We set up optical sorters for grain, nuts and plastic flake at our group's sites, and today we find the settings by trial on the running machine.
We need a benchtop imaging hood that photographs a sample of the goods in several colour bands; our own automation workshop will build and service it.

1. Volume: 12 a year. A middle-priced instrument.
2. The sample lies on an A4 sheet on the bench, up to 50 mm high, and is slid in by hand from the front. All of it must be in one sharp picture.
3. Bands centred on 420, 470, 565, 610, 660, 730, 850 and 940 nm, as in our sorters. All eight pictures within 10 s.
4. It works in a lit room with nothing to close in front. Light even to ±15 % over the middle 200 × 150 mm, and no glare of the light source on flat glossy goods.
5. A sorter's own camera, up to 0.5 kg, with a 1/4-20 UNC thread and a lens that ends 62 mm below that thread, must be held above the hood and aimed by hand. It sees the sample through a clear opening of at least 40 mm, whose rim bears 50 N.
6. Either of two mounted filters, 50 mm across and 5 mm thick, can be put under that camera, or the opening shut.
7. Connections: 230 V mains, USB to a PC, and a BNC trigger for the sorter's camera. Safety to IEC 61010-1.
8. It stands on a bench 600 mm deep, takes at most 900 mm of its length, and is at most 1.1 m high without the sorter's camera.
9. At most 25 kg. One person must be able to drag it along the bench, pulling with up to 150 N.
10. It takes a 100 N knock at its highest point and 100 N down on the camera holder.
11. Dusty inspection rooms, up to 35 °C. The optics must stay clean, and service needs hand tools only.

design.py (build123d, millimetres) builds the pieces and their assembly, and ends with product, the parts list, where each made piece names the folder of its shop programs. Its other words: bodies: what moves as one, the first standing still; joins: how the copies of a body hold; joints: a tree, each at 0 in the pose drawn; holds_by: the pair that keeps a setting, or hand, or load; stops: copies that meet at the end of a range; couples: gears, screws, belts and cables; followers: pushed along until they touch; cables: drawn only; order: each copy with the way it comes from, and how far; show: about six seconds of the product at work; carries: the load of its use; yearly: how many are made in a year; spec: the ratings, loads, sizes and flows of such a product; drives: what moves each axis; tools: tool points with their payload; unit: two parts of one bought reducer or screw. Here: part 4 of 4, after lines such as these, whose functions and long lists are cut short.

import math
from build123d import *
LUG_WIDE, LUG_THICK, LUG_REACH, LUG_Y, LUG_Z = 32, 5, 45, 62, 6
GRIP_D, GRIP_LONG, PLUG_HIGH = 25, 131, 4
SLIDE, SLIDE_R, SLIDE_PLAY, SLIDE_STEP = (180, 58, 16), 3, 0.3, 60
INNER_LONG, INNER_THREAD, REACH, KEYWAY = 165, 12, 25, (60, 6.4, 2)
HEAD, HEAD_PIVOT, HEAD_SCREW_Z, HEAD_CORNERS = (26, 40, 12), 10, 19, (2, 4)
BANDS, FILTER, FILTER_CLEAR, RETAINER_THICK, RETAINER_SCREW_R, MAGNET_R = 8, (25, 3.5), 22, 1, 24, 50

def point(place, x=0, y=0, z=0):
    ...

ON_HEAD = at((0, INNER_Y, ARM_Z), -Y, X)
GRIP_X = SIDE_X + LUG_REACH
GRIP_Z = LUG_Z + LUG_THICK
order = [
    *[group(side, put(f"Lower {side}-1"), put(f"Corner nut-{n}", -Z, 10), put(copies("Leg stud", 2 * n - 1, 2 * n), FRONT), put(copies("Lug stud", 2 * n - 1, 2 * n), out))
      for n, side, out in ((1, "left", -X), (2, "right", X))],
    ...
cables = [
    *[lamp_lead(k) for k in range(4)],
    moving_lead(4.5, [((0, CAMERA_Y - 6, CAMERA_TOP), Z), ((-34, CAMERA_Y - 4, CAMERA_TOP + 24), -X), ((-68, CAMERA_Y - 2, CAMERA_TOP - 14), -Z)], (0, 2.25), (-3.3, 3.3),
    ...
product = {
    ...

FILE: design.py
    "drives": [
        {"joint": "filter wheel", "by": ["Stepper stator-1", "Stepper rotor-1"], "rated": 0.12, "peak": 0.18, "speed": 180, "brake": False},
        {"joint": "camera height", "by": ["Lift stator-1", "Lift rotor-1"], "rated": 60, "peak": 90, "speed": 15, "brake": False},  # 0.05 N m at 600 rpm, the screw at 30%
        {"joint": "fan", "by": ["Fan frame-1", "Fan rotor-1"], "rated": 0.002, "peak": 0.003, "speed": 14400, "brake": False},
    ],
    "tools": [{"on": "Head-1", "at": list(point(ON_HEAD, 0, HEAD_SCREW_Z, HEAD[2])), "payload_kg": 0.5}],
    "carries": [{"on": ["Collar-1"], "newtons": 50}],
    "cables": cables,
    "order": order,
    "show": [
        {"move": {"post.turn": 60, "reach": REACH, "tilt": 30, "camera height": 10}, "seconds": 1.1},
        {"move": {"post.turn": 0, "post.slide": -55, "reach": 0, "tilt": 0, "filter slide": SLIDE_STEP, "camera height": 20}, "seconds": 1.2},
        {"light": True, "seconds": 0.3},
        *[{"move": {"filter wheel": 360 * k / BANDS, "fan": 720 * k}, "seconds": 0.3} for k in range(1, BANDS + 1)],
        {"move": {"camera height": 0, "post.slide": 0, "filter slide": 0}, "seconds": 1.5},
    ],
    "spec": {"grams": 20900, "volts": 230, "watts": 40, "mates": [["Tripod screw-1", "1/4-20"], ["Bracket head-1", "NEMA 17"]],
             "loads": [{"on": "Grip-1", "newtons": 100, "way": [1, 0, 0], "at": [-GRIP_X, LUG_Y, GRIP_Z + GRIP_LONG]},  # knocks, and a hand that drags the hood
                       {"on": "Post cap-1", "newtons": 100, "way": [1, 0, 0]}, {"on": "Head-1", "newtons": 100, "way": [0, 0, -1]},
                       {"on": "Grip-2", "newtons": 150, "way": [0, -1, 0], "at": [GRIP_X, LUG_Y, GRIP_Z + GRIP_LONG / 2]}]},
}
